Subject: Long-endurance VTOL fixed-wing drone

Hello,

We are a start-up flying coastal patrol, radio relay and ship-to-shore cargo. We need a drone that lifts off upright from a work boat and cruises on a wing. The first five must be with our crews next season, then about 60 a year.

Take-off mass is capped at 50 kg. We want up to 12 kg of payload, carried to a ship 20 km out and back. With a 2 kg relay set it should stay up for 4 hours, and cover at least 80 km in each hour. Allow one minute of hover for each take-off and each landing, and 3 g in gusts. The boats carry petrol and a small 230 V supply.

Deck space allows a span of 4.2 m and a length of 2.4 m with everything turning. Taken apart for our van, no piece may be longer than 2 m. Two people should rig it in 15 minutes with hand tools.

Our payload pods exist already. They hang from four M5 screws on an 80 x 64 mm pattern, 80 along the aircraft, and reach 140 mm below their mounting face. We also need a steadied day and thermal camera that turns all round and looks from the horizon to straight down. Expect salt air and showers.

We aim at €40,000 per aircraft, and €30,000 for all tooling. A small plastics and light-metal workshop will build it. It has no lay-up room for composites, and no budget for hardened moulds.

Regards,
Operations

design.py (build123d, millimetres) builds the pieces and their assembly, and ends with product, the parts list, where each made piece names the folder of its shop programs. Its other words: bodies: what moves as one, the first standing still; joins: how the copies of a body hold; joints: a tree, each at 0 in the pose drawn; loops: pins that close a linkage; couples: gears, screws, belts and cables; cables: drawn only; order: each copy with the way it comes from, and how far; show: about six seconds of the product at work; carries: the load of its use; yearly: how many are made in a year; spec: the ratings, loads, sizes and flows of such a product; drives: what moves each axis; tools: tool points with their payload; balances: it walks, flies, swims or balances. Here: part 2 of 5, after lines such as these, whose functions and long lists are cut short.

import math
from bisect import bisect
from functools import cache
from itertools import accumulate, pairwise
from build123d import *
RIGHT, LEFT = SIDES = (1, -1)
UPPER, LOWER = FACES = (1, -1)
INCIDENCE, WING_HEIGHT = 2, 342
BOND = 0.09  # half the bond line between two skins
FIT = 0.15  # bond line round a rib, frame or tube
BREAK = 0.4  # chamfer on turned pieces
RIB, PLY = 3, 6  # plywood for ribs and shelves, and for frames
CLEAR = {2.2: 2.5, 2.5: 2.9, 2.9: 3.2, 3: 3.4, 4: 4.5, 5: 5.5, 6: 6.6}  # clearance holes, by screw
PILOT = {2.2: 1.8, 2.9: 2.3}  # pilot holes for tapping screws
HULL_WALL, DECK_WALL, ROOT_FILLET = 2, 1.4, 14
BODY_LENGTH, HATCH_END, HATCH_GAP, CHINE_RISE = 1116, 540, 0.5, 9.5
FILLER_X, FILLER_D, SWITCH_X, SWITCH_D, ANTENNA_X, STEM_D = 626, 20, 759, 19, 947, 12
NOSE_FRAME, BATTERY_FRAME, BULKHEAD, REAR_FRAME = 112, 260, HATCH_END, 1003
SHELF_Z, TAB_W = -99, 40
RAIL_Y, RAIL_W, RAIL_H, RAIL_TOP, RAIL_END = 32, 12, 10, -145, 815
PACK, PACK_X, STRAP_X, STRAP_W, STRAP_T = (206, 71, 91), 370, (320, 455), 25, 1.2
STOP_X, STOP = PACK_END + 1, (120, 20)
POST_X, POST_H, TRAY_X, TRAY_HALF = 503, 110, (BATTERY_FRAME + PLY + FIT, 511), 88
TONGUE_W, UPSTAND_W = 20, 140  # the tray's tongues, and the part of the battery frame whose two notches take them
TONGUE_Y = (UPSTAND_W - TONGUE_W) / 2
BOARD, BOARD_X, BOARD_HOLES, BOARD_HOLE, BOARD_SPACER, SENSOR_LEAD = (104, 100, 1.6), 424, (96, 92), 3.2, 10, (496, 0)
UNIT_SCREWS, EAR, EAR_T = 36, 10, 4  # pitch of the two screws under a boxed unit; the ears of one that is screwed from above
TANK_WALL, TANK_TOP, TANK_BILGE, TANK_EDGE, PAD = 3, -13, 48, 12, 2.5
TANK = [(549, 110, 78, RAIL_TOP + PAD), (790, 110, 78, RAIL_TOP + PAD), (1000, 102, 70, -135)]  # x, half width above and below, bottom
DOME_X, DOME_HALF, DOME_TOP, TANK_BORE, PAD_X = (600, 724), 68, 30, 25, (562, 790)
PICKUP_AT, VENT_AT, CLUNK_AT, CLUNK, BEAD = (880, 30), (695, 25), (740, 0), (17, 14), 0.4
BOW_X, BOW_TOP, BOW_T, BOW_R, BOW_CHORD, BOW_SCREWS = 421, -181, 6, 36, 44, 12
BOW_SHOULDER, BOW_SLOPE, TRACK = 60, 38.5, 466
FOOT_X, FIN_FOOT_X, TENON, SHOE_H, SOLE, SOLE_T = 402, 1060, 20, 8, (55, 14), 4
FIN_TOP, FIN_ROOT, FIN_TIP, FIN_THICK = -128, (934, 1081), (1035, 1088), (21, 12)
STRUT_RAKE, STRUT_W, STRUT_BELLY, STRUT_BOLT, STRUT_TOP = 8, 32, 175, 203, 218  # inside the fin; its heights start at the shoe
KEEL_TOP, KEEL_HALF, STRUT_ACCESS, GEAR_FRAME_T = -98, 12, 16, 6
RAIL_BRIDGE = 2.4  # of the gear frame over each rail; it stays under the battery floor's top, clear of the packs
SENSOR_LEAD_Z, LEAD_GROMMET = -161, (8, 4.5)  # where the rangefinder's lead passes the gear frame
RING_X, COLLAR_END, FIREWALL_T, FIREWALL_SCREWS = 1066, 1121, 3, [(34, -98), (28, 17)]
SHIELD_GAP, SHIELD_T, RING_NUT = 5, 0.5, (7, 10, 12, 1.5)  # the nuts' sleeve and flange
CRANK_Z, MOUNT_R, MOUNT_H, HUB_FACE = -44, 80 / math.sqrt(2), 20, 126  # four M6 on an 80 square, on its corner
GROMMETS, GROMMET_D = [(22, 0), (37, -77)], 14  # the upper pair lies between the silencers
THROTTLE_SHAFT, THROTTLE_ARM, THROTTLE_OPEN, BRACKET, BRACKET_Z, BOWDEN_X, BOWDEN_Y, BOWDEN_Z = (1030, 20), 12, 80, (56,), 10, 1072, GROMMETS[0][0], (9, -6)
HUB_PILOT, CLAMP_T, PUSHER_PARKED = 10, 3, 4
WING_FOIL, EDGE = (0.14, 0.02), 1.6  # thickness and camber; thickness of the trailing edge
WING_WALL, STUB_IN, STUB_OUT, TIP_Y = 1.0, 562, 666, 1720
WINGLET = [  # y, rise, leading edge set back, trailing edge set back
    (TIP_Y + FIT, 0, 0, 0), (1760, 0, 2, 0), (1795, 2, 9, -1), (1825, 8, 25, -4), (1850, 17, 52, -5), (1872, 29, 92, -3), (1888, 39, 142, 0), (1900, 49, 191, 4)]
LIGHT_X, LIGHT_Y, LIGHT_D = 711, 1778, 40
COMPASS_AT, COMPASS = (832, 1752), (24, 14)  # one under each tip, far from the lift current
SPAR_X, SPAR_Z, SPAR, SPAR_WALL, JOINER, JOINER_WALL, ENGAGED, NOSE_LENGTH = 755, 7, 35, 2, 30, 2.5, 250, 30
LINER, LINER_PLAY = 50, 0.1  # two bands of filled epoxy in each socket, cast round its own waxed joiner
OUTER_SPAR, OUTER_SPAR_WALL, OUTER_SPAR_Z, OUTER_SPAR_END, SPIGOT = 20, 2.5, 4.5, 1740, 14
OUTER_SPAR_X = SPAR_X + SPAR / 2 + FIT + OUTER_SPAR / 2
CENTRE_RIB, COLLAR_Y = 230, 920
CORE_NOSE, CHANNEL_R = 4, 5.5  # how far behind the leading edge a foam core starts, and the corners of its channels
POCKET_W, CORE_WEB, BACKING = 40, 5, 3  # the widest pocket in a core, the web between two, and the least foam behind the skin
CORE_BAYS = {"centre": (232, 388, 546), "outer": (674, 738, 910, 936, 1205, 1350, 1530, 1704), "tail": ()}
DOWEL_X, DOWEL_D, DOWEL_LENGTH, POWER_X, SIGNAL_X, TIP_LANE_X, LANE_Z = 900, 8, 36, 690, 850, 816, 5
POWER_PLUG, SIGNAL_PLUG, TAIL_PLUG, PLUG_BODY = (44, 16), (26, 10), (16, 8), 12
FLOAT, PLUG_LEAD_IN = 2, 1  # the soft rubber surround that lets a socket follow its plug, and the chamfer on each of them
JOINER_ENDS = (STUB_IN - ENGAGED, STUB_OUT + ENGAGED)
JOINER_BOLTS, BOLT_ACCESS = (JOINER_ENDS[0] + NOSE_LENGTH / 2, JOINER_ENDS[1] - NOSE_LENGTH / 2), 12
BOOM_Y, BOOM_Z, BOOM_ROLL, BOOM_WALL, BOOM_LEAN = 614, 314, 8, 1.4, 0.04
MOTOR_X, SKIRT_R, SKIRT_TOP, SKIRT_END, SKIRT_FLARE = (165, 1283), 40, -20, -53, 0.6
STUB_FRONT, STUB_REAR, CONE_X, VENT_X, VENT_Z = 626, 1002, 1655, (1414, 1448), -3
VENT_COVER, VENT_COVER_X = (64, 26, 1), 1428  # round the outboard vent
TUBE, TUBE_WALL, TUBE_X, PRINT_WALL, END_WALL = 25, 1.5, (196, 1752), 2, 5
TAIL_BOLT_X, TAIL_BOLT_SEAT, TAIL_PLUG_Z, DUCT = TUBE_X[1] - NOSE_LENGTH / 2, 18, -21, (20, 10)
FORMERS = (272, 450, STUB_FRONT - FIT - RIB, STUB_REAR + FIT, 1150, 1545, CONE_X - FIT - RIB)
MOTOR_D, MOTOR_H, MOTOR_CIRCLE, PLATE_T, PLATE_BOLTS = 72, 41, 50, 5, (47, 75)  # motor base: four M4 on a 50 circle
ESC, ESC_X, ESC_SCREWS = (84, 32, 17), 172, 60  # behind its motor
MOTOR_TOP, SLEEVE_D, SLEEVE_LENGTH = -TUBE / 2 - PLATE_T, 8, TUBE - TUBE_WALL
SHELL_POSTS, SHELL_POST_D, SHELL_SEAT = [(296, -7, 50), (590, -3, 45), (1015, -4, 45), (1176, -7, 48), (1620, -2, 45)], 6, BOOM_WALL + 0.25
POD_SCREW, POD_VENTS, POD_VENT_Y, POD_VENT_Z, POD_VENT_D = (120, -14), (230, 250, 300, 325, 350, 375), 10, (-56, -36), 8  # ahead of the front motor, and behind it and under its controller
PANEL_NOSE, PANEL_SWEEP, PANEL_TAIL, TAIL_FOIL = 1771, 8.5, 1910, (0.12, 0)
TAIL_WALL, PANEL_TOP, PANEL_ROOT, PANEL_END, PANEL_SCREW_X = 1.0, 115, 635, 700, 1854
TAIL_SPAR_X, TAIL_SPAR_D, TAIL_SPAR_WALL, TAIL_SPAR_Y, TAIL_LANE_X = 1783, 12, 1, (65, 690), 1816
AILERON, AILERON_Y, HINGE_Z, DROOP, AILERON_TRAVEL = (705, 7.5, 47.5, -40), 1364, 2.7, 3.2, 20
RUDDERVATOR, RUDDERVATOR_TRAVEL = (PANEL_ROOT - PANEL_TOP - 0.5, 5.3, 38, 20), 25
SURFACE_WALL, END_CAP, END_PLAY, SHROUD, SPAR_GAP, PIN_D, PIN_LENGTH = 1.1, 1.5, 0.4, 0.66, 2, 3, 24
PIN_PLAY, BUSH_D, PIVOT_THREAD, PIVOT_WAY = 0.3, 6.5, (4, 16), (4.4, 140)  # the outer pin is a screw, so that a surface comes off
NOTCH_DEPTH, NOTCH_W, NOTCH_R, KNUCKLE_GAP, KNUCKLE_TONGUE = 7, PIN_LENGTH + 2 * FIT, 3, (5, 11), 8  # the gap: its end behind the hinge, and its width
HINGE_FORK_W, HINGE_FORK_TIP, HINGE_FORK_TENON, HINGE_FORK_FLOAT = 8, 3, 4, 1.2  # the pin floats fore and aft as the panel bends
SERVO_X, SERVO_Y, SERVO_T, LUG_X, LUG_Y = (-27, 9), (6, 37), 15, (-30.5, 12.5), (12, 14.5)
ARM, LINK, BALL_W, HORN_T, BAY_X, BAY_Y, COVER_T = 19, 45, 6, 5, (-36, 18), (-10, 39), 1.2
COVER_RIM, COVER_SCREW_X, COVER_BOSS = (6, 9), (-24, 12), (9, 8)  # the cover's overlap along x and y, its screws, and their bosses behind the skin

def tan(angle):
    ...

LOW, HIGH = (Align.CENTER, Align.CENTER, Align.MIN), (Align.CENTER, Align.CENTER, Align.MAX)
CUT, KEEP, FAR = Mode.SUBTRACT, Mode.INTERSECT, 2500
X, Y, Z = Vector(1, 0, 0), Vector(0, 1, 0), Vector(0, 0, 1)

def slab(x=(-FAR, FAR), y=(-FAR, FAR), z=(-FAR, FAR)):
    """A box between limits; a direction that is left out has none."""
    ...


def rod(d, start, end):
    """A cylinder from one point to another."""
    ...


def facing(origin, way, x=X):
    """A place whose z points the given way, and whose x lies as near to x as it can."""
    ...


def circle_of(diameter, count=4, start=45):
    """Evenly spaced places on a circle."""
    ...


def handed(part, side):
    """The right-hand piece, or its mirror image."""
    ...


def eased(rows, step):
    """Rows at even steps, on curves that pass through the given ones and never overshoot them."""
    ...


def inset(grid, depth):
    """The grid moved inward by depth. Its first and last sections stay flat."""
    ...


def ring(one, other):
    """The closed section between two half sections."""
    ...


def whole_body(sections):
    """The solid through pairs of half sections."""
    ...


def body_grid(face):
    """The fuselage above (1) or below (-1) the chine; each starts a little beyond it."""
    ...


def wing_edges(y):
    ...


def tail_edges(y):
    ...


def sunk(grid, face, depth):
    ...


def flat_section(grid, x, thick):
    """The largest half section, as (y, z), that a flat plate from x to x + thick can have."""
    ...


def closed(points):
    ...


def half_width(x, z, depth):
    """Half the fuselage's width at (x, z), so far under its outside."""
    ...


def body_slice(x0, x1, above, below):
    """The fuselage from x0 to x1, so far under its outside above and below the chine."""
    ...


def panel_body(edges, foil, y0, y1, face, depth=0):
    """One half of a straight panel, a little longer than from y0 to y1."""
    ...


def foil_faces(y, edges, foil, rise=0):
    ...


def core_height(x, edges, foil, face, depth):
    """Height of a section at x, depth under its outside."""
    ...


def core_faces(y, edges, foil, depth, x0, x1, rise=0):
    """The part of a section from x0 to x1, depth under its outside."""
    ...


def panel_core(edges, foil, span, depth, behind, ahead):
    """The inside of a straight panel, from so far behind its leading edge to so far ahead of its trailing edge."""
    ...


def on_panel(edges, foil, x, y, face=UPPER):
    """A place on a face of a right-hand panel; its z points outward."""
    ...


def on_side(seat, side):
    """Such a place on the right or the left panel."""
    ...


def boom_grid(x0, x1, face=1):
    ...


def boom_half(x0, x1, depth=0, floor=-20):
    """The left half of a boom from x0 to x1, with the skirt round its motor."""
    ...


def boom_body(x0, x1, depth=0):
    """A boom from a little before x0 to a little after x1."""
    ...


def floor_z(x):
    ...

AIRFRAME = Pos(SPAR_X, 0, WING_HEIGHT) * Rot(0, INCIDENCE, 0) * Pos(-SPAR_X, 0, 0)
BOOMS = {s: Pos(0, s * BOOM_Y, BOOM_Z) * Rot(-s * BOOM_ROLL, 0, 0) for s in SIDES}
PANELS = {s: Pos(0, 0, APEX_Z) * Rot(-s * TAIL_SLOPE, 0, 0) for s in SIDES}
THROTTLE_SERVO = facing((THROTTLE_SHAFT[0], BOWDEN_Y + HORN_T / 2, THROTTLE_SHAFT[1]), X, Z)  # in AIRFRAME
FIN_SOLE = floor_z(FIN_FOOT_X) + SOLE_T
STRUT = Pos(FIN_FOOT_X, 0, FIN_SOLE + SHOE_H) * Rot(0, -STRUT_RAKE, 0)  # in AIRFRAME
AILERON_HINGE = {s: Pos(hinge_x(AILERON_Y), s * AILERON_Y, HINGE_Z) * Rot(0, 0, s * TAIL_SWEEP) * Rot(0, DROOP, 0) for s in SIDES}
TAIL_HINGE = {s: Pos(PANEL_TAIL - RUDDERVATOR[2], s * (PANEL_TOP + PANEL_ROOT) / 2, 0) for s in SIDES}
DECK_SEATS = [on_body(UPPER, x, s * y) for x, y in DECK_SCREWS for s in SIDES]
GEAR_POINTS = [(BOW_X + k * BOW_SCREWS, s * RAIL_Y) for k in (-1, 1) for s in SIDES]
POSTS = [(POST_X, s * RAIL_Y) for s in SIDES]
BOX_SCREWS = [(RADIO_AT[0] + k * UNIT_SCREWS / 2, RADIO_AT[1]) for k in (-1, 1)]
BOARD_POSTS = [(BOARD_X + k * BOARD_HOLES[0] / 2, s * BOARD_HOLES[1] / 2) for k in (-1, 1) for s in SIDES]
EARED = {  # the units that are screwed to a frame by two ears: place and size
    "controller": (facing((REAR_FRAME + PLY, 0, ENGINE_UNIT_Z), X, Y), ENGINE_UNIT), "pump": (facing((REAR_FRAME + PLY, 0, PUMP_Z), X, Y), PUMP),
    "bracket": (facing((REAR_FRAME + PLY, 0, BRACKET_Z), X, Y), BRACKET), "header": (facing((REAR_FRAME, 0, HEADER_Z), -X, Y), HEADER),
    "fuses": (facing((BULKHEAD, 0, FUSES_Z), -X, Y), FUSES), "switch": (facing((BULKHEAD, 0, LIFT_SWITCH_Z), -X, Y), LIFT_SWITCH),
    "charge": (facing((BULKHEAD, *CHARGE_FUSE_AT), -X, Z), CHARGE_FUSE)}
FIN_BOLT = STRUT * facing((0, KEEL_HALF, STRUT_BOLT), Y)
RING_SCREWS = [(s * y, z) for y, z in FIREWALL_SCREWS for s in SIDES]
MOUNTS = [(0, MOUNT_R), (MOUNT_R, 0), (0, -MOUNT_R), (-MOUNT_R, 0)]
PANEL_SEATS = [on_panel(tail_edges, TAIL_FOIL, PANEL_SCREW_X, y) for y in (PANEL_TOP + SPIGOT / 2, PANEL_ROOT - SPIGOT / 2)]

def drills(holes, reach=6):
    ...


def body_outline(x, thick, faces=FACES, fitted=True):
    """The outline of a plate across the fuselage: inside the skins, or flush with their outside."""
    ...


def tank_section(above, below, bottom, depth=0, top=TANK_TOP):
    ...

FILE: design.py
@cache
def make_battery_floor():
    front, rear = BATTERY_FRAME + PLY + FIT, BULKHEAD - FIT
    with BuildPart() as floor:
        with BuildSketch():
            edge = [(front, PACK[1] - 6), (front + 30, PACK[1] + 1), (rear, PACK[1] + 1)]
            Polygon(*[(x, -y) for x, y in edge], *edge[::-1], align=None)
            with Locations((PACK_X, 0)):
                SlotOverall(150, 30, mode=CUT)
            with Locations((STOP_X + PLY / 2, 0)):
                Rectangle(PLY + 2 * FIT, TAB_W + 2 * FIT, mode=CUT)
            with Locations([(BOW_X, s * RAIL_Y) for s in SIDES]):
                Rectangle(GEAR_FRAME_T + 0.6, 2 * RAIL_W + 0.6, mode=CUT)
            with Locations(SENSOR_LEAD):
                Circle(5, mode=CUT)
            with Locations(POSTS):
                Circle(CLEAR[4] / 2, mode=CUT)
        extrude(amount=RIB)
    return floor.part


@cache
def make_pack_stop():
    """Stands in the floor behind the packs"""
    with BuildPart() as stop:
        with BuildSketch(Plane.YZ):
            Rectangle(*STOP, align=(Align.CENTER, Align.MIN))
            fillet(vertices().group_by(Axis.Y)[-1], 8)
            Rectangle(TAB_W, 2 * RIB)
        extrude(amount=PLY)
    return stop.part


@cache
def make_tray():
    """It carries only what is plugged in. Its tongues lie in the battery frame; with two screws out it lifts off the packs"""
    with BuildPart() as tray:
        with BuildSketch():
            with Locations((sum(TRAY_X) / 2, 0)):
                RectangleRounded(TRAY_X[1] - TRAY_X[0], 2 * TRAY_HALF, 12)
            with Locations([(TRAY_X[0], s * TONGUE_Y) for s in SIDES]):
                RectangleRounded(2 * PLY, TONGUE_W, 2)
            with Locations((TRAY_X[1], 0)):  # the leads of the lift switch and the rangefinder rise here
                RectangleRounded(58, 44, 6, mode=CUT)
            for places, d in ((POSTS, CLEAR[4]), (BOX_SCREWS + BOARD_POSTS, CLEAR[3])):
                with Locations(places):
                    Circle(d / 2, mode=CUT)
        extrude(amount=-RIB)
    return tray.part


@cache
def make_supply_board():
    with BuildPart() as board:
        with BuildSketch():
            Rectangle(*BOARD[:2])
            with GridLocations(*BOARD_HOLES, 2, 2):
                Circle(BOARD_HOLE / 2, mode=CUT)
        extrude(amount=BOARD[2])
    return board.part


def tank_body(depth=0):
    """The tank, depth under its outside. A dome ahead of the spar takes the filler and the air."""
    stations = [(x + shift, row) for (x, *row), shift in zip(TANK, (depth, 0, -depth))]
    with BuildPart() as body:
        loft([Plane.YZ.offset(x) * tank_section(*row, depth).face() for x, row in stations], ruled=True)
        ends = body.faces().sort_by(Axis.X)
        fillet(ends[0].edges() + ends[-1].edges(), TANK_EDGE - depth)
        with BuildPart() as dome:
            add(slab((DOME_X[0] + depth, DOME_X[1] - depth), (depth - DOME_HALF, DOME_HALF - depth), (TANK_TOP - 30, DOME_TOP - depth)))
            fillet(dome.edges(), TANK_EDGE - depth)
        fillet([e for e in body.edges() if abs(e.center().Z - TANK_TOP + depth) < 0.01 and abs(e.center().Y) < DOME_HALF + 1
                and DOME_X[0] - 1 < e.center().X < DOME_X[1] + 1], 5 + depth)
    return body.part


TANK_HOLES = [(place, TANK_BORE) for place in (Pos(FILLER_X, 0, DOME_TOP), Pos(*PICKUP_AT, TANK_TOP), Pos(*VENT_AT, DOME_TOP))]


@cache
def make_tank():
    with BuildPart() as tank:
        add(tank_body())
        add(tank_body(TANK_WALL), mode=CUT)
        add(drills(TANK_HOLES), mode=CUT)
    return tank.part


# Landing gear
def bow_line():
    """The corners of the landing bow's middle line, as (y, z), from the centre to a foot."""
    top = BOW_TOP - BOW_T / 2
    return [(0, top), (BOW_SHOULDER, top), (TRACK / 2, top - (TRACK / 2 - BOW_SHOULDER) * tan(BOW_SLOPE)), (TRACK / 2, floor_z(FOOT_X) + SOLE_T)]


def bow_lengths():
    """The five lengths of half the bow along its middle line: flat, bend, leg, bend, ankle."""
    corners, radius, angles = [Vector(p) for p in bow_line()], BOW_R + BOW_T / 2, (BOW_SLOPE, 90 - BOW_SLOPE)
    runs, (a, b) = [(q - p).length for p, q in zip(corners, corners[1:])], [radius * tan(v / 2) for v in angles]
    return runs[0] - a, radius * math.radians(angles[0]), runs[1] - a - b, radius * math.radians(angles[1]), runs[2] - b


@cache
def make_landing_bow():
    """One bent spring plate. Its legs taper and lean forward."""
    half, (flat, _, leg, _, _) = bow_line(), bow_lengths()
    slope = facing((0, *half[1]), (0, tan(BOW_SLOPE), 1))
    start = BOW_SHOULDER - flat
    with BuildPart() as bow:
        with BuildSketch(Plane.YZ):
            with BuildLine():
                FilletPolyline(*half, radius=BOW_R + BOW_T / 2)
            trace(line_width=BOW_T)
        extrude(amount=BOW_X + BOW_CHORD)
        with BuildSketch(Plane(slope)) as plan:
            with BuildLine():
                ahead, aft = ([(BOW_X + k * BOW_CHORD / 2, -FAR), (BOW_X + k * BOW_CHORD / 2, start), (FOOT_X + k * TENON / 2, start + leg),
                               (FOOT_X + k * TENON / 2, FAR)] for k in (-1, 1))
                Polyline(*ahead, *aft[::-1], close=True)
            make_face()
        extrude(amount=100, both=True, mode=KEEP)
        mirror(about=Plane.XZ)
        with Locations([(x, y, BOW_TOP) for x, y in GEAR_POINTS]):
            Hole(CLEAR[5] / 2)
    return bow.part


@cache
def make_gear_frame():
    """Holds the rails over the landing bow, and leads a one-footed landing into the hull's sides"""
    x, floor = BOW_X - GEAR_FRAME_T / 2, PACK[1] + 2
    inside = [(floor, RAIL_TOP), *((half_width(x, z, HULL_WALL) - 12, z) for z in (-105, -65, -25)), (110, 0)]
    with BuildPart() as frame:
        with BuildSketch(Plane.YZ.offset(x)):
            add(body_outline(x, GEAR_FRAME_T, (LOWER,)))
            Polygon(*inside, *[(-y, z) for y, z in inside[::-1]], align=None, mode=CUT)
            with Locations([(s * RAIL_Y, RAIL_TOP - RAIL_H / 2) for s in SIDES]):
                RectangleRounded(2 * RAIL_W, RAIL_H + 2 * (FIT + RAIL_BRIDGE), 1)
                Rectangle(RAIL_W + 2 * FIT, RAIL_H + 2 * FIT, mode=CUT)
            with Locations((0, SENSOR_LEAD_Z)):
                Circle(LEAD_GROMMET[0] / 2, mode=CUT)
        extrude(amount=GEAR_FRAME_T)
    return frame.part


@cache
def make_foot():
    """A shoe for a leg or for the fin; the tenon ends at z = 0."""
    with BuildPart() as foot:
        with BuildSketch(Plane(Rot(0, -INCIDENCE, 0) * Pos(0, 0, -SOLE_T))):
            SlotOverall(*SOLE)
        extrude(amount=SOLE_T + 0.5)
        chamfer(foot.faces().sort_by(Axis.Z)[0].edges(), 1)
        with BuildSketch(Plane.XY.offset(-1)):
            RectangleRounded(TENON + 6, BOW_T + 5, 2)
        extrude(amount=SHOE_H + 1)
        Box(TENON + 2 * FIT, BOW_T + 2 * FIT, 10, align=LOW, mode=CUT)
    return foot.part


def strut_outline(margin=0):
    """The rear strut from the side, without its tenon."""
    rear = [(TENON / 2 + 1.4 * bool(margin) + margin, -10 * bool(margin)), (STRUT_W / 2 + margin, STRUT_BELLY), (STRUT_W / 2 + margin, STRUT_TOP)]
    corners = [(STRUT * Pos(k * x, 0, z)).position for k in (1, -1) for x, z in rear[::k]]
    return [(p.X, p.Z) for p in corners]


def strut_room(margin, half):
    with BuildPart() as room:
        with BuildSketch(Plane.XZ):
            Polygon(*strut_outline(margin), align=None)
        extrude(amount=half, both=True)
    return room.part


@cache
def make_fin_strut():
    """The rear leg: a spring plate that is plugged into the fin block"""
    front, rear = ([(FIN_FOOT_X + k * TENON / 2, FIN_SOLE + z) for z in (0, SHOE_H)] for k in (-1, 1))
    with BuildPart() as strut:
        with BuildSketch(Plane.XZ):
            Polygon(*rear, *strut_outline()[1:-1], *front[::-1], align=None)
            with Locations((FIN_BOLT.position.X, FIN_BOLT.position.Z)):
                Circle(CLEAR[5] / 2, mode=CUT)
        extrude(amount=BOW_T / 2, both=True)
    return strut.part


@cache
def make_fin():
    """A hollow fairing, bonded over the strut."""
    ends = [(-z, edges, (thick / (edges[1] - edges[0]), 0)) for z, edges, thick in zip((FIN_TOP, FIN_SOLE + SHOE_H + 0.2), (FIN_ROOT, FIN_TIP), FIN_THICK)]
    with BuildPart() as fin:
        add(Rot(-90, 0, 0) * whole_body([foil_faces(*end) for end in ends]))
        hollow = whole_body([core_faces(y + shift, edges, foil, 2, edges[0] + 6, edges[0] + 0.6 * (edges[1] - edges[0]))
                             for (y, edges, foil), shift in zip(ends, (-1, -6))])
        add(Rot(-90, 0, 0) * hollow - strut_room(2, 20), mode=CUT)
        add([strut_room(FIT, BOW_T / 2 + FIT), body_slice(FIN_ROOT[0] - 10, FIN_ROOT[1] + 10, 0, 0)], mode=CUT)
    return fin.part


@cache
def make_fin_block():
    """The strut's socket, bonded to the belly and the rear frame. Its cross screw is reached through a hole in the hull"""
    front = REAR_FRAME + PLY + FIT
    with BuildPart() as block:
        add([slab(y=(-KEEL_HALF, KEEL_HALF), z=(-FAR, KEEL_TOP)), slab((0, front + PLY), (-44, 44), (-FAR, KEEL_TOP)), slab(y=(-24, 24), z=(-FAR, KEEL_TOP - 34))])
        add(body_slice(front, RING_X - 8, DECK_WALL + FIT, HULL_WALL + FIT), mode=KEEP)
        add(strut_room(FIT, BOW_T / 2 + FIT), mode=CUT)
        add([FIN_BOLT * rod(CLEAR[5], (0, 0, 0), (0, 0, -KEEL_HALF)), FIN_BOLT * rod(6, (0, 0, -KEEL_HALF), (0, 0, -2 * KEEL_HALF))], mode=CUT)
    return block.part


# Engine mount
@cache
def make_engine_ring():
    """Bonded into the fuselage's end; its dark collar shows."""
    with BuildPart() as mount:
        add(body_slice(RING_X, BODY_LENGTH + 1, DECK_WALL + FIT, HULL_WALL + FIT))
        add(body_slice(BODY_LENGTH + FIT, COLLAR_END, 0, 0))
        add(body_slice(RING_X - 1, COLLAR_END - RING_NUT[1], 4.5, 5), mode=CUT)
        add([seat * rod(8, (0, 0, -3), (0, 0, -11)) for seat in DECK_SEATS])
        with BuildSketch(Plane.YZ.offset(BODY_LENGTH - 6)):
            add(closed(flat_section(sunk(body_grid, UPPER, 10), COLLAR_END, 0)))
            add(closed(flat_section(sunk(body_grid, LOWER, 10), COLLAR_END, 0)))
            with Locations(RING_SCREWS):
                Circle(7, mode=CUT)
            with Locations([(y + math.copysign(3, y), z + math.copysign(7, z)) for y, z in RING_SCREWS]):
                Circle(8, mode=CUT)
        extrude(amount=30, mode=CUT)
        for y, z in RING_SCREWS:
            add(rod(RING_NUT[0] + 0.2, (COLLAR_END - 12, y, z), (COLLAR_END, y, z)), mode=CUT)
        add(drills(((seat, PILOT[2.9]) for seat in DECK_SEATS), 12), mode=CUT)
    return mount.part


def engine_plate(x, thick, mount_hole):
    with BuildPart() as plate:
        with BuildSketch(Plane.YZ.offset(x)):
            add(body_outline(COLLAR_END, FIREWALL_T, fitted=False))
            holes = (([(0, CRANK_Z)], 76), (RING_SCREWS, CLEAR[5]), ([(y, CRANK_Z + z) for y, z in MOUNTS], mount_hole),
                     ([(s * y, z) for y, z in GROMMETS for s in SIDES], GROMMET_D))
            for places, d in holes:
                with Locations(places):
                    Circle(d / 2, mode=CUT)
        extrude(amount=thick)
    return plate.part


@cache
def make_firewall():
    return engine_plate(COLLAR_END, FIREWALL_T, CLEAR[6])


SHIELD_X = COLLAR_END + FIREWALL_T + SHIELD_GAP


@cache
def make_heat_shield():
    """Stands between the silencers and the firewall, with air on both sides"""
    return engine_plate(SHIELD_X, SHIELD_T, 24)


@cache
def make_throttle_bracket():
    """Carries the throttle's servo and the end of its cable's sheath"""
    place, size = EARED["bracket"]
    face, (low, high) = place.position.X, (BRACKET_Z - 7, BRACKET_Z + 7)
    foot, cheek = face - THROTTLE_SHAFT[0], BOWDEN_Y + 4
    with BuildPart() as bracket:
        add(place * ears(size))
        add(THROTTLE_SERVO * slab((LUG_X[0], LUG_X[1]), (LUG_Y[1], LUG_Y[1] + 9), (foot, foot + EAR_T)))
        for lug in LUG_X:
            add(THROTTLE_SERVO * slab((lug - 3.2, lug + 3.2), (LUG_Y[1], LUG_Y[1] + 9), (foot, 4)))
            add(THROTTLE_SERVO * rod(PILOT[2.2], (lug, LUG_Y[1], 0), (lug, 30, 0)), mode=CUT)
        add([slab((face, BOWDEN_X), (cheek, cheek + 3), (low, high)), slab((BOWDEN_X - 6, BOWDEN_X), (BOWDEN_Y - 5, cheek), (low, high))])
        add([rod(d, (BOWDEN_X - depth, BOWDEN_Y, BOWDEN_Z[0]), (BOWDEN_X, BOWDEN_Y, BOWDEN_Z[0])) for d, depth in ((2, 6), (4.2, 3))], mode=CUT)
    return bracket.part


# Wing
WING, TAIL = (wing_edges, WING_FOIL), (tail_edges, TAIL_FOIL)
AILERON_START = AILERON_HINGE[RIGHT] * Pos(0, -AILERON[0] / 2 - END_PLAY, 0)
AILERON_END = AILERON_HINGE[RIGHT] * Pos(0, AILERON[0] / 2 + END_PLAY, 0)
SOCKET_END = JOINER_ENDS[1] + 10
BEHIND_SPAR = AILERON[2] + AILERON[1] + SPAR_GAP  # from the trailing edge to the rear spar
TAIL_BEHIND_SPAR = RUDDERVATOR[2] + RUDDERVATOR[1] + SPAR_GAP
WING_BAY = AILERON_HINGE[RIGHT] * Pos(-LINK, AILERON[3], 0)
TAIL_BAY = TAIL_HINGE[RIGHT] * Pos(-LINK, RUDDERVATOR[3], 0)


def plan_view(place):
    """The place seen from above: in the chord plane, and turned about z only."""
    way = Plane(place).x_dir
    return Pos(place.position.X, place.position.Y, 0) * Rot(0, 0, math.degrees(math.atan2(way.Y, way.X)))


def horn_y(surface):
    """The middle of a right-hand surface's horn, from the middle of the surface."""
    return surface[3] + math.copysign(HORN_T / 2, surface[3])


# The third hinges' forks, in AIRFRAME and in PANELS
AILERON_FORK = {s: Pos(0, 0, HINGE_Z) * plan_view(AILERON_HINGE[s] * Pos(0, s * horn_y(AILERON), 0)) for s in SIDES}
TAIL_FORK = {s: TAIL_HINGE[s] * Pos(0, s * horn_y(RUDDERVATOR), 0) for s in SIDES}


def square_tube(size, wall, start, end):
    """A square tube along y."""
    with BuildPart() as tube:
        with BuildSketch(Plane.XZ.offset(-start)):
            Rectangle(size, size)
            Rectangle(size - 2 * wall, size - 2 * wall, mode=CUT)
        extrude(amount=start - end)
    return tube.part


def bolted_tube(size, wall, start, end, bolts):
    """The same, with holes in its lower wall for the bolts of a field joint."""
    with BuildPart() as tube:
        add(square_tube(size, wall, start, end))
        with Locations([(0, y, 0) for y in bolts]):
            Cylinder(CLEAR[6] / 2, size, align=HIGH, mode=CUT)
    return tube.part


@cache
def make_centre_spar():
    return bolted_tube(SPAR, SPAR_WALL, -STUB_IN, STUB_IN, (-JOINER_BOLTS[0], JOINER_BOLTS[0]))


@cache
def make_joiner():
    return bolted_tube(JOINER, JOINER_WALL, *JOINER_ENDS, JOINER_BOLTS)


@cache
def make_joiner_socket():
    return bolted_tube(SPAR, SPAR_WALL, STUB_OUT, SOCKET_END, JOINER_BOLTS[1:])


@cache
def make_outer_spar():
    return square_tube(OUTER_SPAR, OUTER_SPAR_WALL, STUB_OUT, OUTER_SPAR_END)


@cache
def make_tube_nose(size, wall, thread):
    """Bonded into a tube's end at y = 0: it leads the tube into its socket, and holds the insert for the bolt"""
    inside = size - 2 * wall - 2 * FIT
    with BuildPart() as nose:
        with BuildSketch(Plane.XZ):
            RectangleRounded(inside, inside, 1)
        extrude(amount=NOSE_LENGTH)
        with BuildSketch(Plane.XZ):
            RectangleRounded(size - 0.4, size - 0.4, 3)
        extrude(amount=-8, taper=15)
        with Locations((0, -NOSE_LENGTH / 2, -inside / 2)):
            Cylinder((thread + 1) / 2, 16, align=LOW, mode=CUT)
    return nose.part


def rib_outline(panel, y, walls, behind, ahead):
    """A rib's outline, as (x, z), inside skins of the given walls."""
    edges, foil = panel[0](y), panel[1]
    faces = [core_faces(y, edges, foil, wall + FIT, edges[0] + behind, edges[1] - ahead)[k] for k, wall in enumerate(walls)]
    return Face(ring(*([Vector(p.X, p.Z) for p in face] for face in faces)))


def socket_hole(size):
    return [v + 2 * FLOAT for v in size]


@cache
def make_centre_rib(y):
    """A rib of the centre wing, by its outer face; the last one is the root of the field joint"""
    root = y == STUB_IN
    with BuildPart() as rib:
        with BuildSketch(Plane.XZ):
            add(rib_outline(WING, y, (DECK_WALL, HULL_WALL), 9, 30))
            with Locations((SPAR_X, SPAR_Z)):
                Rectangle(SPAR + 2 * FIT, SPAR + 2 * FIT, mode=CUT)
            for x, size in ((POWER_X, POWER_PLUG), (SIGNAL_X, SIGNAL_PLUG)):
                with Locations((x, LANE_Z)):
                    if root:
                        RectangleRounded(*socket_hole(size), FLOAT, mode=CUT)
                    else:
                        SlotOverall(size[0], 14, mode=CUT)
            if root:
                with Locations((DOWEL_X, LANE_Z)):
                    Circle(DOWEL_D / 2 + 0.1, mode=CUT)
        extrude(amount=(PLY if root else RIB) / 2, both=True)
    return rib.part


def spar_holes():
    """The opening for the outer spar and for the socket beside it."""
    with BuildSketch() as holes:
        for x, z, size in ((OUTER_SPAR_X, OUTER_SPAR_Z, OUTER_SPAR), (SPAR_X, SPAR_Z, SPAR)):
            with Locations((x, z)):
                Rectangle(size + 2 * FIT, size + 2 * FIT)
    return holes.sketch


@cache
def make_outer_root_rib():
    """The outer wing's side of the field joint"""
    with BuildPart() as rib:
        with BuildSketch(Plane.XZ):
            add(rib_outline(WING, STUB_OUT + PLY, (WING_WALL, WING_WALL), 7, 24))
            add(spar_holes(), mode=CUT)
            with Locations((SIGNAL_X, LANE_Z)):
                RectangleRounded(*socket_hole(SIGNAL_PLUG), FLOAT, mode=CUT)
            with Locations((DOWEL_X, LANE_Z)):
                Circle(DOWEL_D / 2 + 0.1, mode=CUT)
        extrude(amount=PLY / 2, both=True)
    return rib.part


COLLAR_X = (SPAR_X - SPAR / 2 - 12, OUTER_SPAR_X + OUTER_SPAR / 2 + 8)


@cache
def make_spar_collar():
    """Ties the socket's outer end to the spar and to both skins"""
    nose, tail = wing_edges(COLLAR_Y + PLY / 2)
    with BuildPart() as collar:
        with BuildSketch(Plane.XZ):
            add(rib_outline(WING, COLLAR_Y + PLY / 2, (WING_WALL, WING_WALL), COLLAR_X[0] - nose, tail - COLLAR_X[1]))
            add(spar_holes(), mode=CUT)
        extrude(amount=PLY / 2, both=True)
    return collar.part


@cache
def make_spar_liner(bolt=False):
    """Takes up the tolerances of the two tubes, so that the joiner slides in without rocking"""
    with BuildPart() as liner:
        add(square_tube(SPAR - 2 * SPAR_WALL, (SPAR - JOINER - LINER_PLAY) / 2 - SPAR_WALL, 0, LINER))
        if bolt:
            with Locations((0, NOSE_LENGTH / 2, 0)):
                Cylinder(CLEAR[6] / 2, SPAR, align=HIGH, mode=CUT)
    return liner.part


def rear_spar(panel, span, ahead, wall, fork):
    """A strip that closes a panel ahead of its control surface, with a mortise for the hinge's fork; x runs along it from span[0]."""
    edges, foil = panel
    stretch = math.hypot(1, edges(span[0] + 1)[1] - edges(span[0])[1])
    places = [span[0] + (span[1] - span[0]) * k / 4 for k in range(5)]
    with BuildPart() as spar:
        with BuildSketch(Plane.XZ):
            add(Face(ring(*([Vector((y - span[0]) * stretch, core_height(edges(y)[1] - ahead, edges(y), foil, face, wall + FIT)) for y in places] for face in FACES))))
            with Locations(((fork.position - Vector(edges(span[0])[1] - ahead - RIB / 2, span[0])).dot(Plane(fork).y_dir), fork.position.Z)):
                Rectangle(HINGE_FORK_W + 2 * FIT, HINGE_FORK_TENON + 2 * FIT, mode=CUT)
        extrude(amount=RIB / 2, both=True)
    return spar.part


REAR_SPAR_Y = (STUB_OUT + PLY + 0.2, TIP_Y - 0.1)


@cache
def make_rear_spar():
    return rear_spar(WING, REAR_SPAR_Y, BEHIND_SPAR, WING_WALL, AILERON_FORK[RIGHT])


def servo_bay(shaft, hand, margin=(0, 0)):
    """The opening for a servo in a lower skin, seen from above."""
    with BuildSketch() as bay:
        with Locations(plan_view(shaft) * Pos(sum(BAY_X) / 2, hand * sum(BAY_Y) / 2, 0)):
            RectangleRounded(BAY_X[1] - BAY_X[0] + 2 * margin[0], BAY_Y[1] - BAY_Y[0] + 2 * margin[1], 3 + margin[0])
    return bay.sketch


def cover_seats(panel, shaft, hand):
    """Where the four screws of a servo's cover pass the skin."""
    corners = [Pos(x, hand * y, 0) for x in COVER_SCREW_X for y in (BAY_Y[0] - COVER_RIM[1] / 2, BAY_Y[1] + COVER_RIM[1] / 2)]
    return [on_panel(*panel, p.X, p.Y, LOWER) for p in ((plan_view(shaft) * corner).position for corner in corners)]


WING_SEATS, TAIL_SEATS = cover_seats(WING, WING_BAY, LEFT), cover_seats(TAIL, TAIL_BAY, RIGHT)
COVER_SEATS = [*([AIRFRAME * on_side(seat, s) for seat in WING_SEATS] for s in SIDES), *([PANELS[s] * on_side(seat, s) for seat in TAIL_SEATS] for s in SIDES)]


def channel(name, x, y, z=(-FAR, FAR), place=Pos()):
    """A room in the foam cores: its name, its outline seen from above, and the heights that it lies between."""
    with BuildSketch() as outline:
        with Locations(place * Pos(sum(x) / 2, sum(y) / 2)):
            RectangleRounded(x[1] - x[0], y[1] - y[0], CHANNEL_R)
    return name, outline.face(), z


def tube_channel(name, x, z, size, y):
    return channel(name, (x - size / 2 - FIT, x + size / 2 + FIT), y, (z - size / 2 - FIT, z + size / 2 + FIT))

@cache
def core_plan(part):
    """The cores of the centre wing, outer wing or tail: panel, span, the skins' walls, the room behind them, and their channels."""
    span = {"centre": (CENTRE_RIB + FIT, STUB_IN - PLY - FIT), "outer": (STUB_OUT + PLY + FIT, TIP_Y - SPIGOT - FIT),
            "tail": (PANEL_TOP + SPIGOT + FIT, PANEL_ROOT - SPIGOT - FIT)}[part]
    start, end, lane, plug = span[0] - 8, span[1] + 8, (0, LANE_Z + 4), (LANE_Z - 12, LANE_Z + 12)
    bay = lambda shaft, hand: channel("servo bay", (BAY_X[0] - 4, BAY_X[1] + 4), sorted(hand * v for v in (BAY_Y[0] - 12, BAY_Y[1] + 12)), place=plan_view(shaft))
    bolt = lambda y: channel("way to the joiner's bolt", (SPAR_X - 7, SPAR_X + 7), (y - 7, y + 7), (-FAR, 0))
    if part == "centre":
        return WING, span, {UPPER: DECK_WALL, LOWER: HULL_WALL}, 60, [
            tube_channel("spar", SPAR_X, SPAR_Z, SPAR, (start, end)), bolt(JOINER_BOLTS[0]),
            channel("lift leads", (POWER_X - 20, POWER_X + 20), (start, end), lane), channel("power socket", (POWER_X - 29, POWER_X + 29), (end - 20, end), plug),
            channel("wing cable", (SIGNAL_X - 7, SIGNAL_X + 7), (start, end), lane), channel("wing socket and dowel", (SIGNAL_X - 20, DOWEL_X + 8), (end - 20, end), (-4, 14))]
    if part == "outer":
        return WING, span, dict.fromkeys(FACES, WING_WALL), BEHIND_SPAR + RIB + FIT, [
            tube_channel("spar", OUTER_SPAR_X, OUTER_SPAR_Z, OUTER_SPAR, (start, end)), tube_channel("socket", SPAR_X, SPAR_Z, SPAR, (start, SOCKET_END + 6)),
            channel("collar", (COLLAR_X[0] - 2, COLLAR_X[1] + 2), (COLLAR_Y - 6, COLLAR_Y + 6)), bolt(JOINER_BOLTS[1] - 1), bay(WING_BAY, LEFT),
            channel("cables", (TIP_LANE_X - 9, TIP_LANE_X + 9), (start, end), lane), channel("wing socket and dowel", (TIP_LANE_X - 9, DOWEL_X + 8), (start, start + 70), (-4, 14)),
            channel("servo's lead", (TIP_LANE_X - 9, SIGNAL_X + 4), (WING_BAY.position.Y - 110, WING_BAY.position.Y - 40), lane)]
    return TAIL, span, dict.fromkeys(FACES, TAIL_WALL), TAIL_BEHIND_SPAR + RIB + FIT, [
        tube_channel("spar", TAIL_SPAR_X, 0, TAIL_SPAR_D, (start, end)), bay(TAIL_BAY, RIGHT),
        channel("servo's lead", (TAIL_LANE_X - 6, TAIL_LANE_X + 6), (TAIL_BAY.position.Y + 40, end), (-3, 3))]


def core_rooms(part, face):
    """A core's channels, and the pockets that lighten it between them."""
    (edges, foil), _, walls, ahead, channels = core_plan(part)
    boxes, pockets = [outline.bounding_box() for _, outline, _ in channels], []
    for y0, y1 in pairwise(CORE_BAYS[part]):
        ends, start = (y0 + CORE_WEB / 2, y1 - CORE_WEB / 2), edges(y1)[0] + 12
        taken = sorted((box.min.X, box.max.X) for box in boxes if box.min.Y < y1 and box.max.Y > y0)
        for stop, resume in [*taken, (edges(y1)[1] - ahead - 3, FAR)]:
            room = min(stop, edges(y1)[1] - ahead - 3) - start - CORE_WEB
            count = math.ceil(room / (POCKET_W + CORE_WEB)) if room > 3 * CHANNEL_R + CORE_WEB and y1 - y0 > POCKET_W else 0
            for k in range(count):
                sides = (round(start + CORE_WEB + k * room / count), round(start + (k + 1) * room / count))
                depth = math.floor(min(face * core_height(x, edges(y), foil, face, walls[face] + BACKING) for x in sides for y in ends))
                pockets += [channel("pocket", sides, ends, (-depth, depth))] * (depth >= BACKING)
            start = max(start, resume)
    return [*channels, *pockets]


def core_outline(part):
    (edges, _), span, _, ahead, _ = core_plan(part)
    with BuildSketch() as outline:
        Polygon(*[(edges(y)[0] + CORE_NOSE, y) for y in span[::-1]], *[(edges(y)[1] - ahead, y) for y in span], align=None)
    return outline.sketch


def core_body(part, face):
    panel, span, walls, _, _ = core_plan(part)
    return panel_body(*panel, *span, face, walls[face] + FIT)


@cache
def make_core(part, face, side=RIGHT):
    """Half of a panel's foam core. Bonded all over to its skin, to the spar and to the other half, it keeps the skin from buckling"""
    if side == LEFT:
        return handed(make_core(part, face), side)
    with BuildPart() as core:
        extrude(Pos(0, 0, face * BOND) * core_outline(part), amount=50, dir=Z * face)
        add(core_body(part, face), mode=KEEP)
        add([Solid.extrude(Pos(0, 0, low) * outline, Z * (high - low)) for _, outline, (low, high) in core_rooms(part, face)], mode=CUT)
    return core.part


def aileron_notch():
    with BuildSketch() as notch:
        with Locations(plan_view(AILERON_START) * Pos(-SHROUD * AILERON[1], -0.5, 0)):
            RectangleRounded(100, 800, 3, align=(Align.MIN, Align.MIN))
    return notch.sketch


@cache
def make_wing_skin(face, side=RIGHT):
    if side == LEFT:
        return handed(make_wing_skin(face), side)
    with BuildPart() as skin:
        add(panel_body(*WING, STUB_OUT, TIP_Y, face))
        add(slab(y=(STUB_OUT, TIP_Y), z=(face * BOND, face * FAR)), mode=KEEP)
        add(panel_body(*WING, STUB_OUT, TIP_Y, face, WING_WALL), mode=CUT)
        extrude(aileron_notch(), amount=50, both=True, mode=CUT)
        if face == LOWER:
            extrude(servo_bay(WING_BAY, LEFT), amount=50, both=True, mode=CUT)
            add(drills((seat, CLEAR[2.2]) for seat in WING_SEATS), mode=CUT)
            with Locations((SPAR_X, JOINER_BOLTS[1], 0)):
                Cylinder(BOLT_ACCESS / 2, 50, align=HIGH, mode=CUT)
    return skin.part


def pin_seat(place, way):
    """The bore for half a hinge pin, from a place on the hinge line along its y."""
    return place * rod(PIN_D + 0.1, (0, -way, 0), (0, way * PIN_LENGTH / 2, 0))


def pivot_seat(place):
    """The bore for a pivot screw's insert, and the way out for the screw."""
    return [place * rod(PIVOT_THREAD[0] + 1, (0, -1, 0), (0, 9, 0)), place * rod(PIVOT_WAY[0], (0, 9, 0), (0, PIVOT_WAY[1], 0))]


@cache
def make_hinge_block(side=RIGHT):
    """Closes the wing beside the aileron, and holds the inner hinge pin"""
    y = AILERON_START.position.Y
    with BuildPart() as block:
        add(whole_body([core_faces(v, wing_edges(v), WING_FOIL, WING_WALL + FIT, wing_edges(v)[1] - BEHIND_SPAR + FIT, wing_edges(v)[1] - 12) for v in (y - 20, y + 8)]))
        add(AILERON_START * slab(y=(-16, 0)), mode=KEEP)
        add(pin_seat(AILERON_START, -1), mode=CUT)
    return handed(block.part, side)


COMPASS_SEAT = on_panel(*WING, *COMPASS_AT, LOWER)
WINGLET_ROWS = [(y, (wing_edges(y)[0] + nose, wing_edges(y)[1] + tail), rise) for y, rise, nose, tail in eased(WINGLET, 10)]


def winglet_body():
    return whole_body([foil_faces(y, edges, WING_FOIL, rise) for y, edges, rise in WINGLET_ROWS])


def light_seat(margin):
    """The round bay in the leading edge that the navigation light fills."""
    return rod(LIGHT_D + 2 * margin, (LIGHT_X, LIGHT_Y, -30), (LIGHT_X, LIGHT_Y, 30))


@cache
def make_winglet(side=RIGHT):
    if side == LEFT:
        return handed(make_winglet(), side)
    with BuildPart() as winglet:
        add(winglet_body())
        hollow = whole_body([core_faces(y, edges, WING_FOIL, 1.6, edges[0] + 7, edges[1] - 28, rise) for y, edges, rise in WINGLET_ROWS if y < 1850])
        add((hollow & slab(y=(TIP_Y + 3, FAR))) - light_seat(2), mode=CUT)
        # the spigot that the skins are bonded to, the spar's socket and the outer hinge pin's boss
        add(panel_core(*WING, (TIP_Y - SPIGOT, TIP_Y + 1), WING_WALL + FIT, 6, BEHIND_SPAR + RIB + FIT))
        add(panel_core(*WING, (TIP_Y - SPIGOT - 1, TIP_Y + 4), 3.4, 14, BEHIND_SPAR + 8), mode=CUT)
        with Locations((OUTER_SPAR_X, TIP_Y - SPIGOT, OUTER_SPAR_Z)):
            add(slab((-12.5, 12.5), (0, OUTER_SPAR_END - TIP_Y + SPIGOT), (-13, 13)))
            Box(OUTER_SPAR + 2 * FIT, 2 * (OUTER_SPAR_END - TIP_Y + SPIGOT + 1), OUTER_SPAR + 2 * FIT, mode=CUT)
        add(AILERON_END * (rod(10, (0, 0, 0), (0, 18, 0)) + slab((-2, 2), (5, 18), (-7, 7))))
        add(pivot_seat(AILERON_END), mode=CUT)
        add(COMPASS_SEAT * rod(COMPASS[0] + 4, (0, 0, -1), (0, 0, -6)))
        add(COMPASS_SEAT * rod(COMPASS[0] + 2 * FIT, (0, 0, 2), (0, 0, -7)), mode=CUT)
        add([light_seat(0.1), rod(8, (LIGHT_X, LIGHT_Y, LANE_Z), (LIGHT_X + LIGHT_D, LIGHT_Y, LANE_Z))], mode=CUT)
    return winglet.part


# Control surfaces
def surface_section(surface, depth=0):
    """A control surface's section round its hinge, or the hollow in it."""
    _, radius, chord, _ = surface
    tip = Vector(chord, EDGE / 2)
    lean = math.acos(radius / tip.length) + math.atan2(tip.Y, tip.X)
    start = Vector(math.cos(lean), math.sin(lean)) * (radius - depth)
    end = tip if not depth else start + Vector(1, -1 / math.tan(lean)) * ((start.Y - 0.8) * math.tan(lean))
    with BuildSketch() as section:
        with BuildLine():
            ThreePointArc(start, (depth - radius, 0), (start.X, -start.Y))
            Polyline(start, end, (end.X, -end.Y), (start.X, -start.Y))
        make_face()
    return section.sketch


def nose_notch(margin=0):
    """The notch in a surface's nose that the horn's knuckle fills"""
    with BuildPart() as notch:
        with BuildSketch():
            with Locations((NOTCH_DEPTH - margin, 0)):
                RectangleRounded(NOTCH_W, NOTCH_W - 2 * margin, NOTCH_R - margin, align=(Align.MAX, Align.CENTER))
        extrude(amount=ARM, both=True)
    return notch.part


@cache
def make_surface(surface):
    """The aileron is a hollow aluminium profile; the ruddervator is a spruce moulding, to keep the tail light."""
    half = surface[0] / 2 - END_CAP - 0.1
    with BuildPart() as profile:
        with BuildSketch(Plane.XZ):
            add(surface_section(surface))
            if surface == AILERON:
                add(surface_section(surface, SURFACE_WALL), mode=CUT)
        extrude(amount=half, both=True)
        add(Pos(0, horn_y(surface), 0) * nose_notch(), mode=CUT)
        if surface == RUDDERVATOR:
            with Locations([facing((0, s * (half - PIN_LENGTH / 2), 0), Y * s) for s in SIDES]):
                Cylinder(BUSH_D / 2, PIN_LENGTH, align=LOW, mode=CUT)
                Cone(0, BUSH_D / 2, 0.3 * BUSH_D, align=HIGH, mode=CUT)
    return profile.part


@cache
def make_surface_cap(surface):
    """Closes an end, at y = 0, and is the bush for a hinge pin"""
    with BuildPart() as cap:
        extrude(Plane.XZ * surface_section(surface), amount=END_CAP)
        if surface == AILERON:
            extrude(Plane.XZ * surface_section(surface, SURFACE_WALL + FIT), amount=PIN_LENGTH / 2)
        else:
            add(rod(BUSH_D - 2 * FIT, (0, 0, 0), (0, -PIN_LENGTH / 2, 0)))
        add(rod(PIN_D + PIN_PLAY, (0, 0, 0), (0, -PIN_LENGTH, 0)), mode=CUT)
    return cap.part


@cache
def make_horn(surface):
    """Its knuckle carries the third hinge's pin; on the aileron a tongue reaches on into the hollow"""
    _, radius, chord, _ = surface
    gap_end, gap = KNUCKLE_GAP
    with BuildPart() as knuckle:
        extrude(Plane.XZ * surface_section(surface), amount=NOTCH_W, both=True)
        add(nose_notch(FIT), mode=KEEP)
        if surface == AILERON:
            extrude(Plane.XZ * surface_section(surface, SURFACE_WALL + FIT), amount=NOTCH_W / 2 - NOTCH_R, both=True)
            add(slab(x=(NOTCH_DEPTH + KNUCKLE_TONGUE, FAR)), mode=CUT)
        add([slab((-FAR, gap_end), (-gap / 2, gap / 2)), rod(PIN_D + 0.1, (0, -NOTCH_W, 0), (0, NOTCH_W, 0))], mode=CUT)
    with BuildPart() as horn:
        with BuildSketch(Plane.XZ):
            with Locations((0, -ARM)):
                Circle(4.5)
            Polygon((-3.4, 3 - ARM), (2, -ARM - 4), (24, -radius / 2), (24, 0), (6, 0), (4, -radius), align=None)
        extrude(amount=HORN_T / 2, both=True)
        with BuildSketch(Plane.XZ):  # its foot
            add(surface_section((0, radius + 1.6, chord + 12, 0)))
            add(Pos(17, -10) * Rectangle(24, 20, mode=Mode.PRIVATE), mode=KEEP)
        extrude(amount=8, both=True)
        seat = extrude(Plane.XZ * offset(surface_section(surface), 0.1, mode=Mode.PRIVATE), amount=9, both=True, mode=Mode.PRIVATE)
        add(seat - slab(x=(gap_end, NOTCH_DEPTH - FIT)), mode=CUT)
        add(knuckle.part)
        add(rod(4, (0, -HORN_T, -ARM), (0, HORN_T, -ARM)), mode=CUT)
    return horn.part


@cache
def make_hinge_fork(surface):
    """Bonded into the rear spar and between the skins, it makes the surface follow its panel as that bends"""
    (edges, foil), wall, place = (WING, WING_WALL, AILERON_FORK[RIGHT]) if surface == AILERON else (TAIL, TAIL_WALL, TAIL_FORK[RIGHT])
    (x, y, z), spar, slot = place.position, -surface[1] - SPAR_GAP, (PIN_D + PIN_PLAY) / 2

    def flank(face):
        under_skin = [(u, core_height(x + u, edges(y), foil, face, wall + 0.1) - z) for u in (spar + FIT, -SHROUD * surface[1])]
        return [(spar - RIB + FIT, face * HINGE_FORK_TENON / 2), (spar + FIT, face * HINGE_FORK_TENON / 2), *under_skin,
                (HINGE_FORK_TIP, face * HINGE_FORK_TIP), (HINGE_FORK_TIP, face * (slot + BREAK)), (HINGE_FORK_TIP - BREAK, face * slot)]

    with BuildPart() as fork:
        with BuildSketch(Plane.XZ):
            Polygon(*flank(LOWER), *flank(UPPER)[::-1], align=None)
            SlotCenterToCenter(2 * HINGE_FORK_FLOAT, 2 * slot, mode=CUT)
            Rectangle(FAR, 2 * slot, align=(Align.MIN, Align.CENTER), mode=CUT)
        extrude(amount=HINGE_FORK_W / 2, both=True)
    return fork.part


@cache
def make_servo_cover(in_tail, side=RIGHT):
    """Screwed under a lower skin, and comes off with the servo on its two posts; a blister covers the arm."""
    (edges, foil), shaft, hand, seats = (TAIL, TAIL_BAY, RIGHT, TAIL_SEATS) if in_tail else (WING, WING_BAY, LEFT, WING_SEATS)
    x, y, _ = shaft.position
    outside = lambda height: whole_body([core_faces(v, edges(v), foil, -height, x - 56, x + 36) for v in (y - 58, y + 58)])
    blister = lambda wall: shaft * Solid.extrude(Pos(5, -20, -6) * Face(Wire.make_ellipse(36 - wall, 21.5 - wall, Plane.XZ)), Y * 40)
    across = lambda y0, y1: shaft * slab((-FAR, BAY_X[1] + 6), (hand * y0, hand * y1), (-FAR, -6))
    with BuildPart() as cover:
        extrude(servo_bay(shaft, hand, COVER_RIM), amount=-30)
        add(outside(FIT + COVER_T), mode=KEEP)
        add(blister(0) & across(-10.5, 6.5))
        add(outside(FIT), mode=CUT)
        add(blister(1.5) & Pos(1, 0, 0) * across(-9, 5), mode=CUT)
        for lug in LUG_X:
            add(shaft * slab((lug - 3.2, lug + 3.2), (hand * LUG_Y[1], hand * (LUG_Y[1] + 9)), (-30, 4)) & outside(FIT + COVER_T / 2))
            add(shaft * rod(PILOT[2.2], (lug, hand * LUG_Y[1], 0), (lug, hand * 30, 0)), mode=CUT)
        add(drills((seat, CLEAR[2.2]) for seat in seats), mode=CUT)
    return handed(cover.part, side)


@cache
def make_cover_boss():
    """Bonded behind a skin"""
    with BuildPart() as boss:
        Cylinder(COVER_BOSS[0] / 2, COVER_BOSS[1], align=HIGH)
        Hole(PILOT[2.2] / 2)
    return boss.part


# Booms
BOOM_IN_WING = AIRFRAME.inverse() * BOOMS[RIGHT]


def tube_way():
    """The opening in a bulkhead for the boom tube, with the duct for the cables under it."""
    with BuildSketch() as way:
        Rectangle(TUBE + 2 * FIT, TUBE + 2 * FIT)
        with Locations((0, -TUBE / 2)):
            RectangleRounded(DUCT[0], 2 * DUCT[1], 3)
    return way.sketch


@cache
def make_wing_stub(side=RIGHT):
    """The piece of wing that belongs to the boom. The joiner and the boom tube cross in it"""
    if side == LEFT:
        return handed(make_wing_stub(), side)
    inner, outer, sleeve = STUB_IN + FIT, STUB_OUT - FIT, 2.6
    with BuildPart() as stub:
        add(whole_body([foil_faces(y, wing_edges(y), WING_FOIL) for y in (inner, outer)]))
        add(BOOM_IN_WING * (boom_body(STUB_FRONT, STUB_REAR) & slab(x=(STUB_FRONT, STUB_REAR))))
        add(panel_core(*WING, (inner + END_WALL, outer - END_WALL), PRINT_WALL, 10, 34), mode=CUT)
        add(BOOM_IN_WING * (boom_body(STUB_FRONT, STUB_REAR, PRINT_WALL) & slab(x=(STUB_FRONT + 8, STUB_REAR - 8))), mode=CUT)
        with Locations((SPAR_X, BOOM_Y, SPAR_Z)):
            Box(JOINER + 2 * sleeve, outer - inner - 2, JOINER + 2 * sleeve)
        with Locations(BOOM_IN_WING * Pos(SPAR_X, 0, 0)):  # the saddle between the two tubes
            add(slab((-15, 15), (-TUBE / 2 - sleeve, TUBE / 2 + sleeve), (-TUBE / 2 - sleeve, 26)))
        with Locations((SPAR_X, BOOM_Y, SPAR_Z)):
            Box(JOINER + 2 * FIT, FAR, JOINER + 2 * FIT, mode=CUT)
        add(BOOM_IN_WING * slab(y=(-TUBE / 2 - FIT, TUBE / 2 + FIT), z=(-TUBE / 2 - FIT, TUBE / 2 + FIT)), mode=CUT)
        for x in (STUB_FRONT, STUB_REAR):
            extrude(BOOM_IN_WING * (Plane.YZ.offset(x) * tube_way()), amount=10, both=True, mode=CUT)
        for mouth, size in ((facing((SPAR_X, outer, SPAR_Z), -Y), JOINER), (BOOM_IN_WING * facing((STUB_REAR, 0, 0), -X, Y), TUBE)):  # lead-ins
            extrude(mouth * Face.make_rect(size + 2 * FIT + 1.6, size + 2 * FIT + 1.6), amount=1.6, taper=30, mode=CUT)
        for y, way, plugs in ((inner, 1, ((POWER_X, POWER_PLUG), (SIGNAL_X, SIGNAL_PLUG))), (outer, -1, ((SIGNAL_X, SIGNAL_PLUG),))):
            add(rod(DOWEL_D + 7, (DOWEL_X, y + way, LANE_Z), (DOWEL_X, y + way * (DOWEL_LENGTH - 9), LANE_Z)))
            add(rod(DOWEL_D + 0.1, (DOWEL_X, y, LANE_Z), (DOWEL_X, y + way * (DOWEL_LENGTH - 12), LANE_Z)), mode=CUT)
            for x, (width, height) in plugs:
                with Locations((x, y, LANE_Z)):
                    Box(width + 2 * FIT, 2 * END_WALL + 2, height + 2 * FIT, mode=CUT)
    return stub.part


PLATE_HOLES = [x + v for x in MOTOR_X for v in PLATE_BOLTS]
ESC_HOLES = [x + ESC_X + k * ESC_SCREWS / 2 for x in MOTOR_X for k in (-1, 1)]
BOOM_HOLES = [(PLATE_HOLES, CLEAR[5], SLEEVE_D + 0.2), (ESC_HOLES, CLEAR[3], 6.5)]  # the upper wall lets a sleeve or a screw's head through


@cache
def make_boom_tube():
    with BuildPart() as tube:
        add(Rot(0, 0, -90) * square_tube(TUBE, TUBE_WALL, *TUBE_X))
        for places, d, upper in BOOM_HOLES:
            with Locations([(x, 0, 0) for x in places]):
                Hole(d / 2)
                Cylinder(upper / 2, TUBE, align=LOW, mode=CUT)
        with Locations((TAIL_BOLT_X, 0, 0)):
            Cylinder(CLEAR[5] / 2, TUBE, align=HIGH, mode=CUT)
        add([rod(SHELL_POST_D + 0.1, (x, -TUBE, z), (x, TUBE, z)) for x, z, _ in SHELL_POSTS], mode=CUT)
    return tube.part


@cache
def make_motor_plate():
    with BuildPart() as plate:
        with BuildSketch():
            Circle(MOTOR_CIRCLE / 2 + 8)
            with Locations((PLATE_BOLTS[1] / 2, 0)):
                SlotCenterToCenter(PLATE_BOLTS[1], TUBE + 5)
            fillet([v for v in vertices() if 0 < v.X < PLATE_BOLTS[0] and abs(v.Y) > 1], 20)
            Circle(9, mode=CUT)
            with Locations(circle_of(MOTOR_CIRCLE)):
                Circle(CLEAR[4] / 2, mode=CUT)
            with Locations([(x, 0) for x in PLATE_BOLTS]):
                Circle(CLEAR[5] / 2, mode=CUT)
        extrude(amount=PLATE_T)
    return plate.part


@cache
def make_former(x):
    """Locates the boom's shells on the tube; the last one holds the tail's socket"""
    half = flat_section(inset(boom_grid(x - 90, x + 90), BOOM_WALL + FIT), x, RIB)
    with BuildPart() as former:
        with BuildSketch(Plane.YZ.offset(x)):
            add(Face(ring(*([Vector(s * p.Y * (0 < k < len(half) - 1), p.X) for k, p in enumerate(half)] for s in SIDES))))
            if x == FORMERS[-1]:
                Rectangle(TUBE + 2 * FIT, TUBE + 2 * FIT, mode=CUT)
                with Locations((0, TAIL_PLUG_Z)):
                    RectangleRounded(*socket_hole(TAIL_PLUG), FLOAT, mode=CUT)
            else:
                add(tube_way(), mode=CUT)
        extrude(amount=RIB)
    return former.part


FRONT_SHELL, REAR_SHELL = (0, STUB_FRONT - FIT), (STUB_REAR + FIT, CONE_X - FIT)


def vent(inboard):
    """The rear controller's vent, as (x, z): three slots inboard, one round hole outboard."""
    with BuildSketch() as holes:
        with Locations((VENT_X[inboard], VENT_Z)):
            if inboard:
                with GridLocations(21, 0, 3, 1):
                    SlotOverall(20, 9, rotation=90)
            else:
                Circle(6)
    return holes.sketch


@cache
def pod_seat(side):
    """Where a front shell is screwed to the pod's nose; its z points outward."""
    spot, normal = min(boom_half(*FRONT_SHELL).find_intersection_points(Axis((POD_SCREW[0], 0, POD_SCREW[1]), -Y)), key=lambda hit: hit[0].Y)
    return facing(*(Vector(v.X, -side * v.Y, v.Z) for v in (spot, normal)))


@cache
def make_pod_nose():
    """Bonded on the front motor's plate: it holds the shells' noses together, and off the motor's bell"""
    (x, z), plate = POD_SCREW, MOTOR_TOP + PLATE_T + FIT
    with BuildPart() as nose:
        add([slab((x - 7, x + 7), (-FAR, 0), (z - 7, z + 6)), slab((x, MOTOR_X[0] - 23), (-16, 0), (plate, z + 6))])
        add(boom_half(*FRONT_SHELL, BOOM_WALL + FIT), mode=KEEP)
        add(drills([(pod_seat(LEFT), PILOT[2.9])], 11), mode=CUT)
        mirror(about=Plane.XZ)
    return nose.part


@cache
def left_shell(span):
    with BuildPart() as shell:
        add(boom_half(*span))
        add(slab(span, (-FAR, -BOND), (SKIRT_END, FAR)), mode=KEEP)
        add(boom_half(*span, BOOM_WALL), mode=CUT)
        add([rod(CLEAR[3], (x, 0, z), (x, -length, z)) for x, z, length in SHELL_POSTS if span[0] < x < span[1]], mode=CUT)
    return shell.part


@cache
def make_front_shell(side):
    with BuildPart() as shell:
        add(left_shell(FRONT_SHELL))
        add(drills([(pod_seat(LEFT), CLEAR[2.9])], 4), mode=CUT)
        add([rod(POD_VENT_D, *((x, -POD_VENT_Y, z) for z in POD_VENT_Z)) for x in POD_VENTS], mode=CUT)
    return handed(shell.part, -side)


@cache
def make_rear_shell(side, inboard):
    with BuildPart() as shell:
        add(left_shell(REAR_SHELL))
        extrude(Plane.XZ * vent(inboard), amount=50, mode=CUT)
    return handed(shell.part, -side)


@cache
def make_vent_cover(side):
    """Bonded on the outer shell, round its vent."""
    length, height, thick = VENT_COVER
    with BuildPart() as cover:
        with BuildSketch(Plane.XZ):
            with Locations((VENT_COVER_X, VENT_Z)):
                RectangleRounded(length, height, 4)
            add(vent(False), mode=CUT)
        extrude(amount=50)
        add(Pos(0, -FIT - thick, 0) * boom_half(*REAR_SHELL), mode=KEEP)
        add(Pos(0, -FIT, 0) * boom_half(*REAR_SHELL), mode=CUT)
    return handed(cover.part, -side)


@cache
def make_hub_clamp(propeller):
    hub, _, count, circle, screw, _ = propeller
    with BuildPart() as clamp:
        with BuildSketch():
            Circle(hub / 2 - 1)
            Circle(HUB_PILOT / 2 + 0.15, mode=CUT)
            with Locations(circle_of(circle, count)):
                Circle(CLEAR[screw] / 2, mode=CUT)
        extrude(amount=-CLAMP_T)
    return clamp.part


# Tail
PANEL_IN_BOOM = BOOMS[RIGHT].inverse() * PANELS[RIGHT]


@cache
def make_tail_skin(face, side=RIGHT):
    if side == LEFT:
        return handed(make_tail_skin(face), side)
    with BuildPart() as skin:
        add(panel_body(*TAIL, PANEL_TOP, PANEL_ROOT, face))
        add(slab((0, PANEL_TAIL - RUDDERVATOR[2] - SHROUD * RUDDERVATOR[1]), (PANEL_TOP, PANEL_ROOT), (face * BOND, face * FAR)), mode=KEEP)
        add(panel_body(*TAIL, PANEL_TOP, PANEL_ROOT, face, TAIL_WALL), mode=CUT)
        if face == LOWER:
            extrude(servo_bay(TAIL_BAY, RIGHT), amount=50, both=True, mode=CUT)
        add(drills((seat, CLEAR[2.2]) for seat in (TAIL_SEATS if face == LOWER else PANEL_SEATS)), mode=CUT)
    return skin.part


@cache
def make_tail_spar():
    with BuildPart() as spar:
        with BuildSketch(Plane.XZ):
            Circle(TAIL_SPAR_D / 2)
            Circle(TAIL_SPAR_D / 2 - TAIL_SPAR_WALL, mode=CUT)
        extrude(amount=(TAIL_SPAR_Y[1] - TAIL_SPAR_Y[0]) / 2, both=True)
    return spar.part
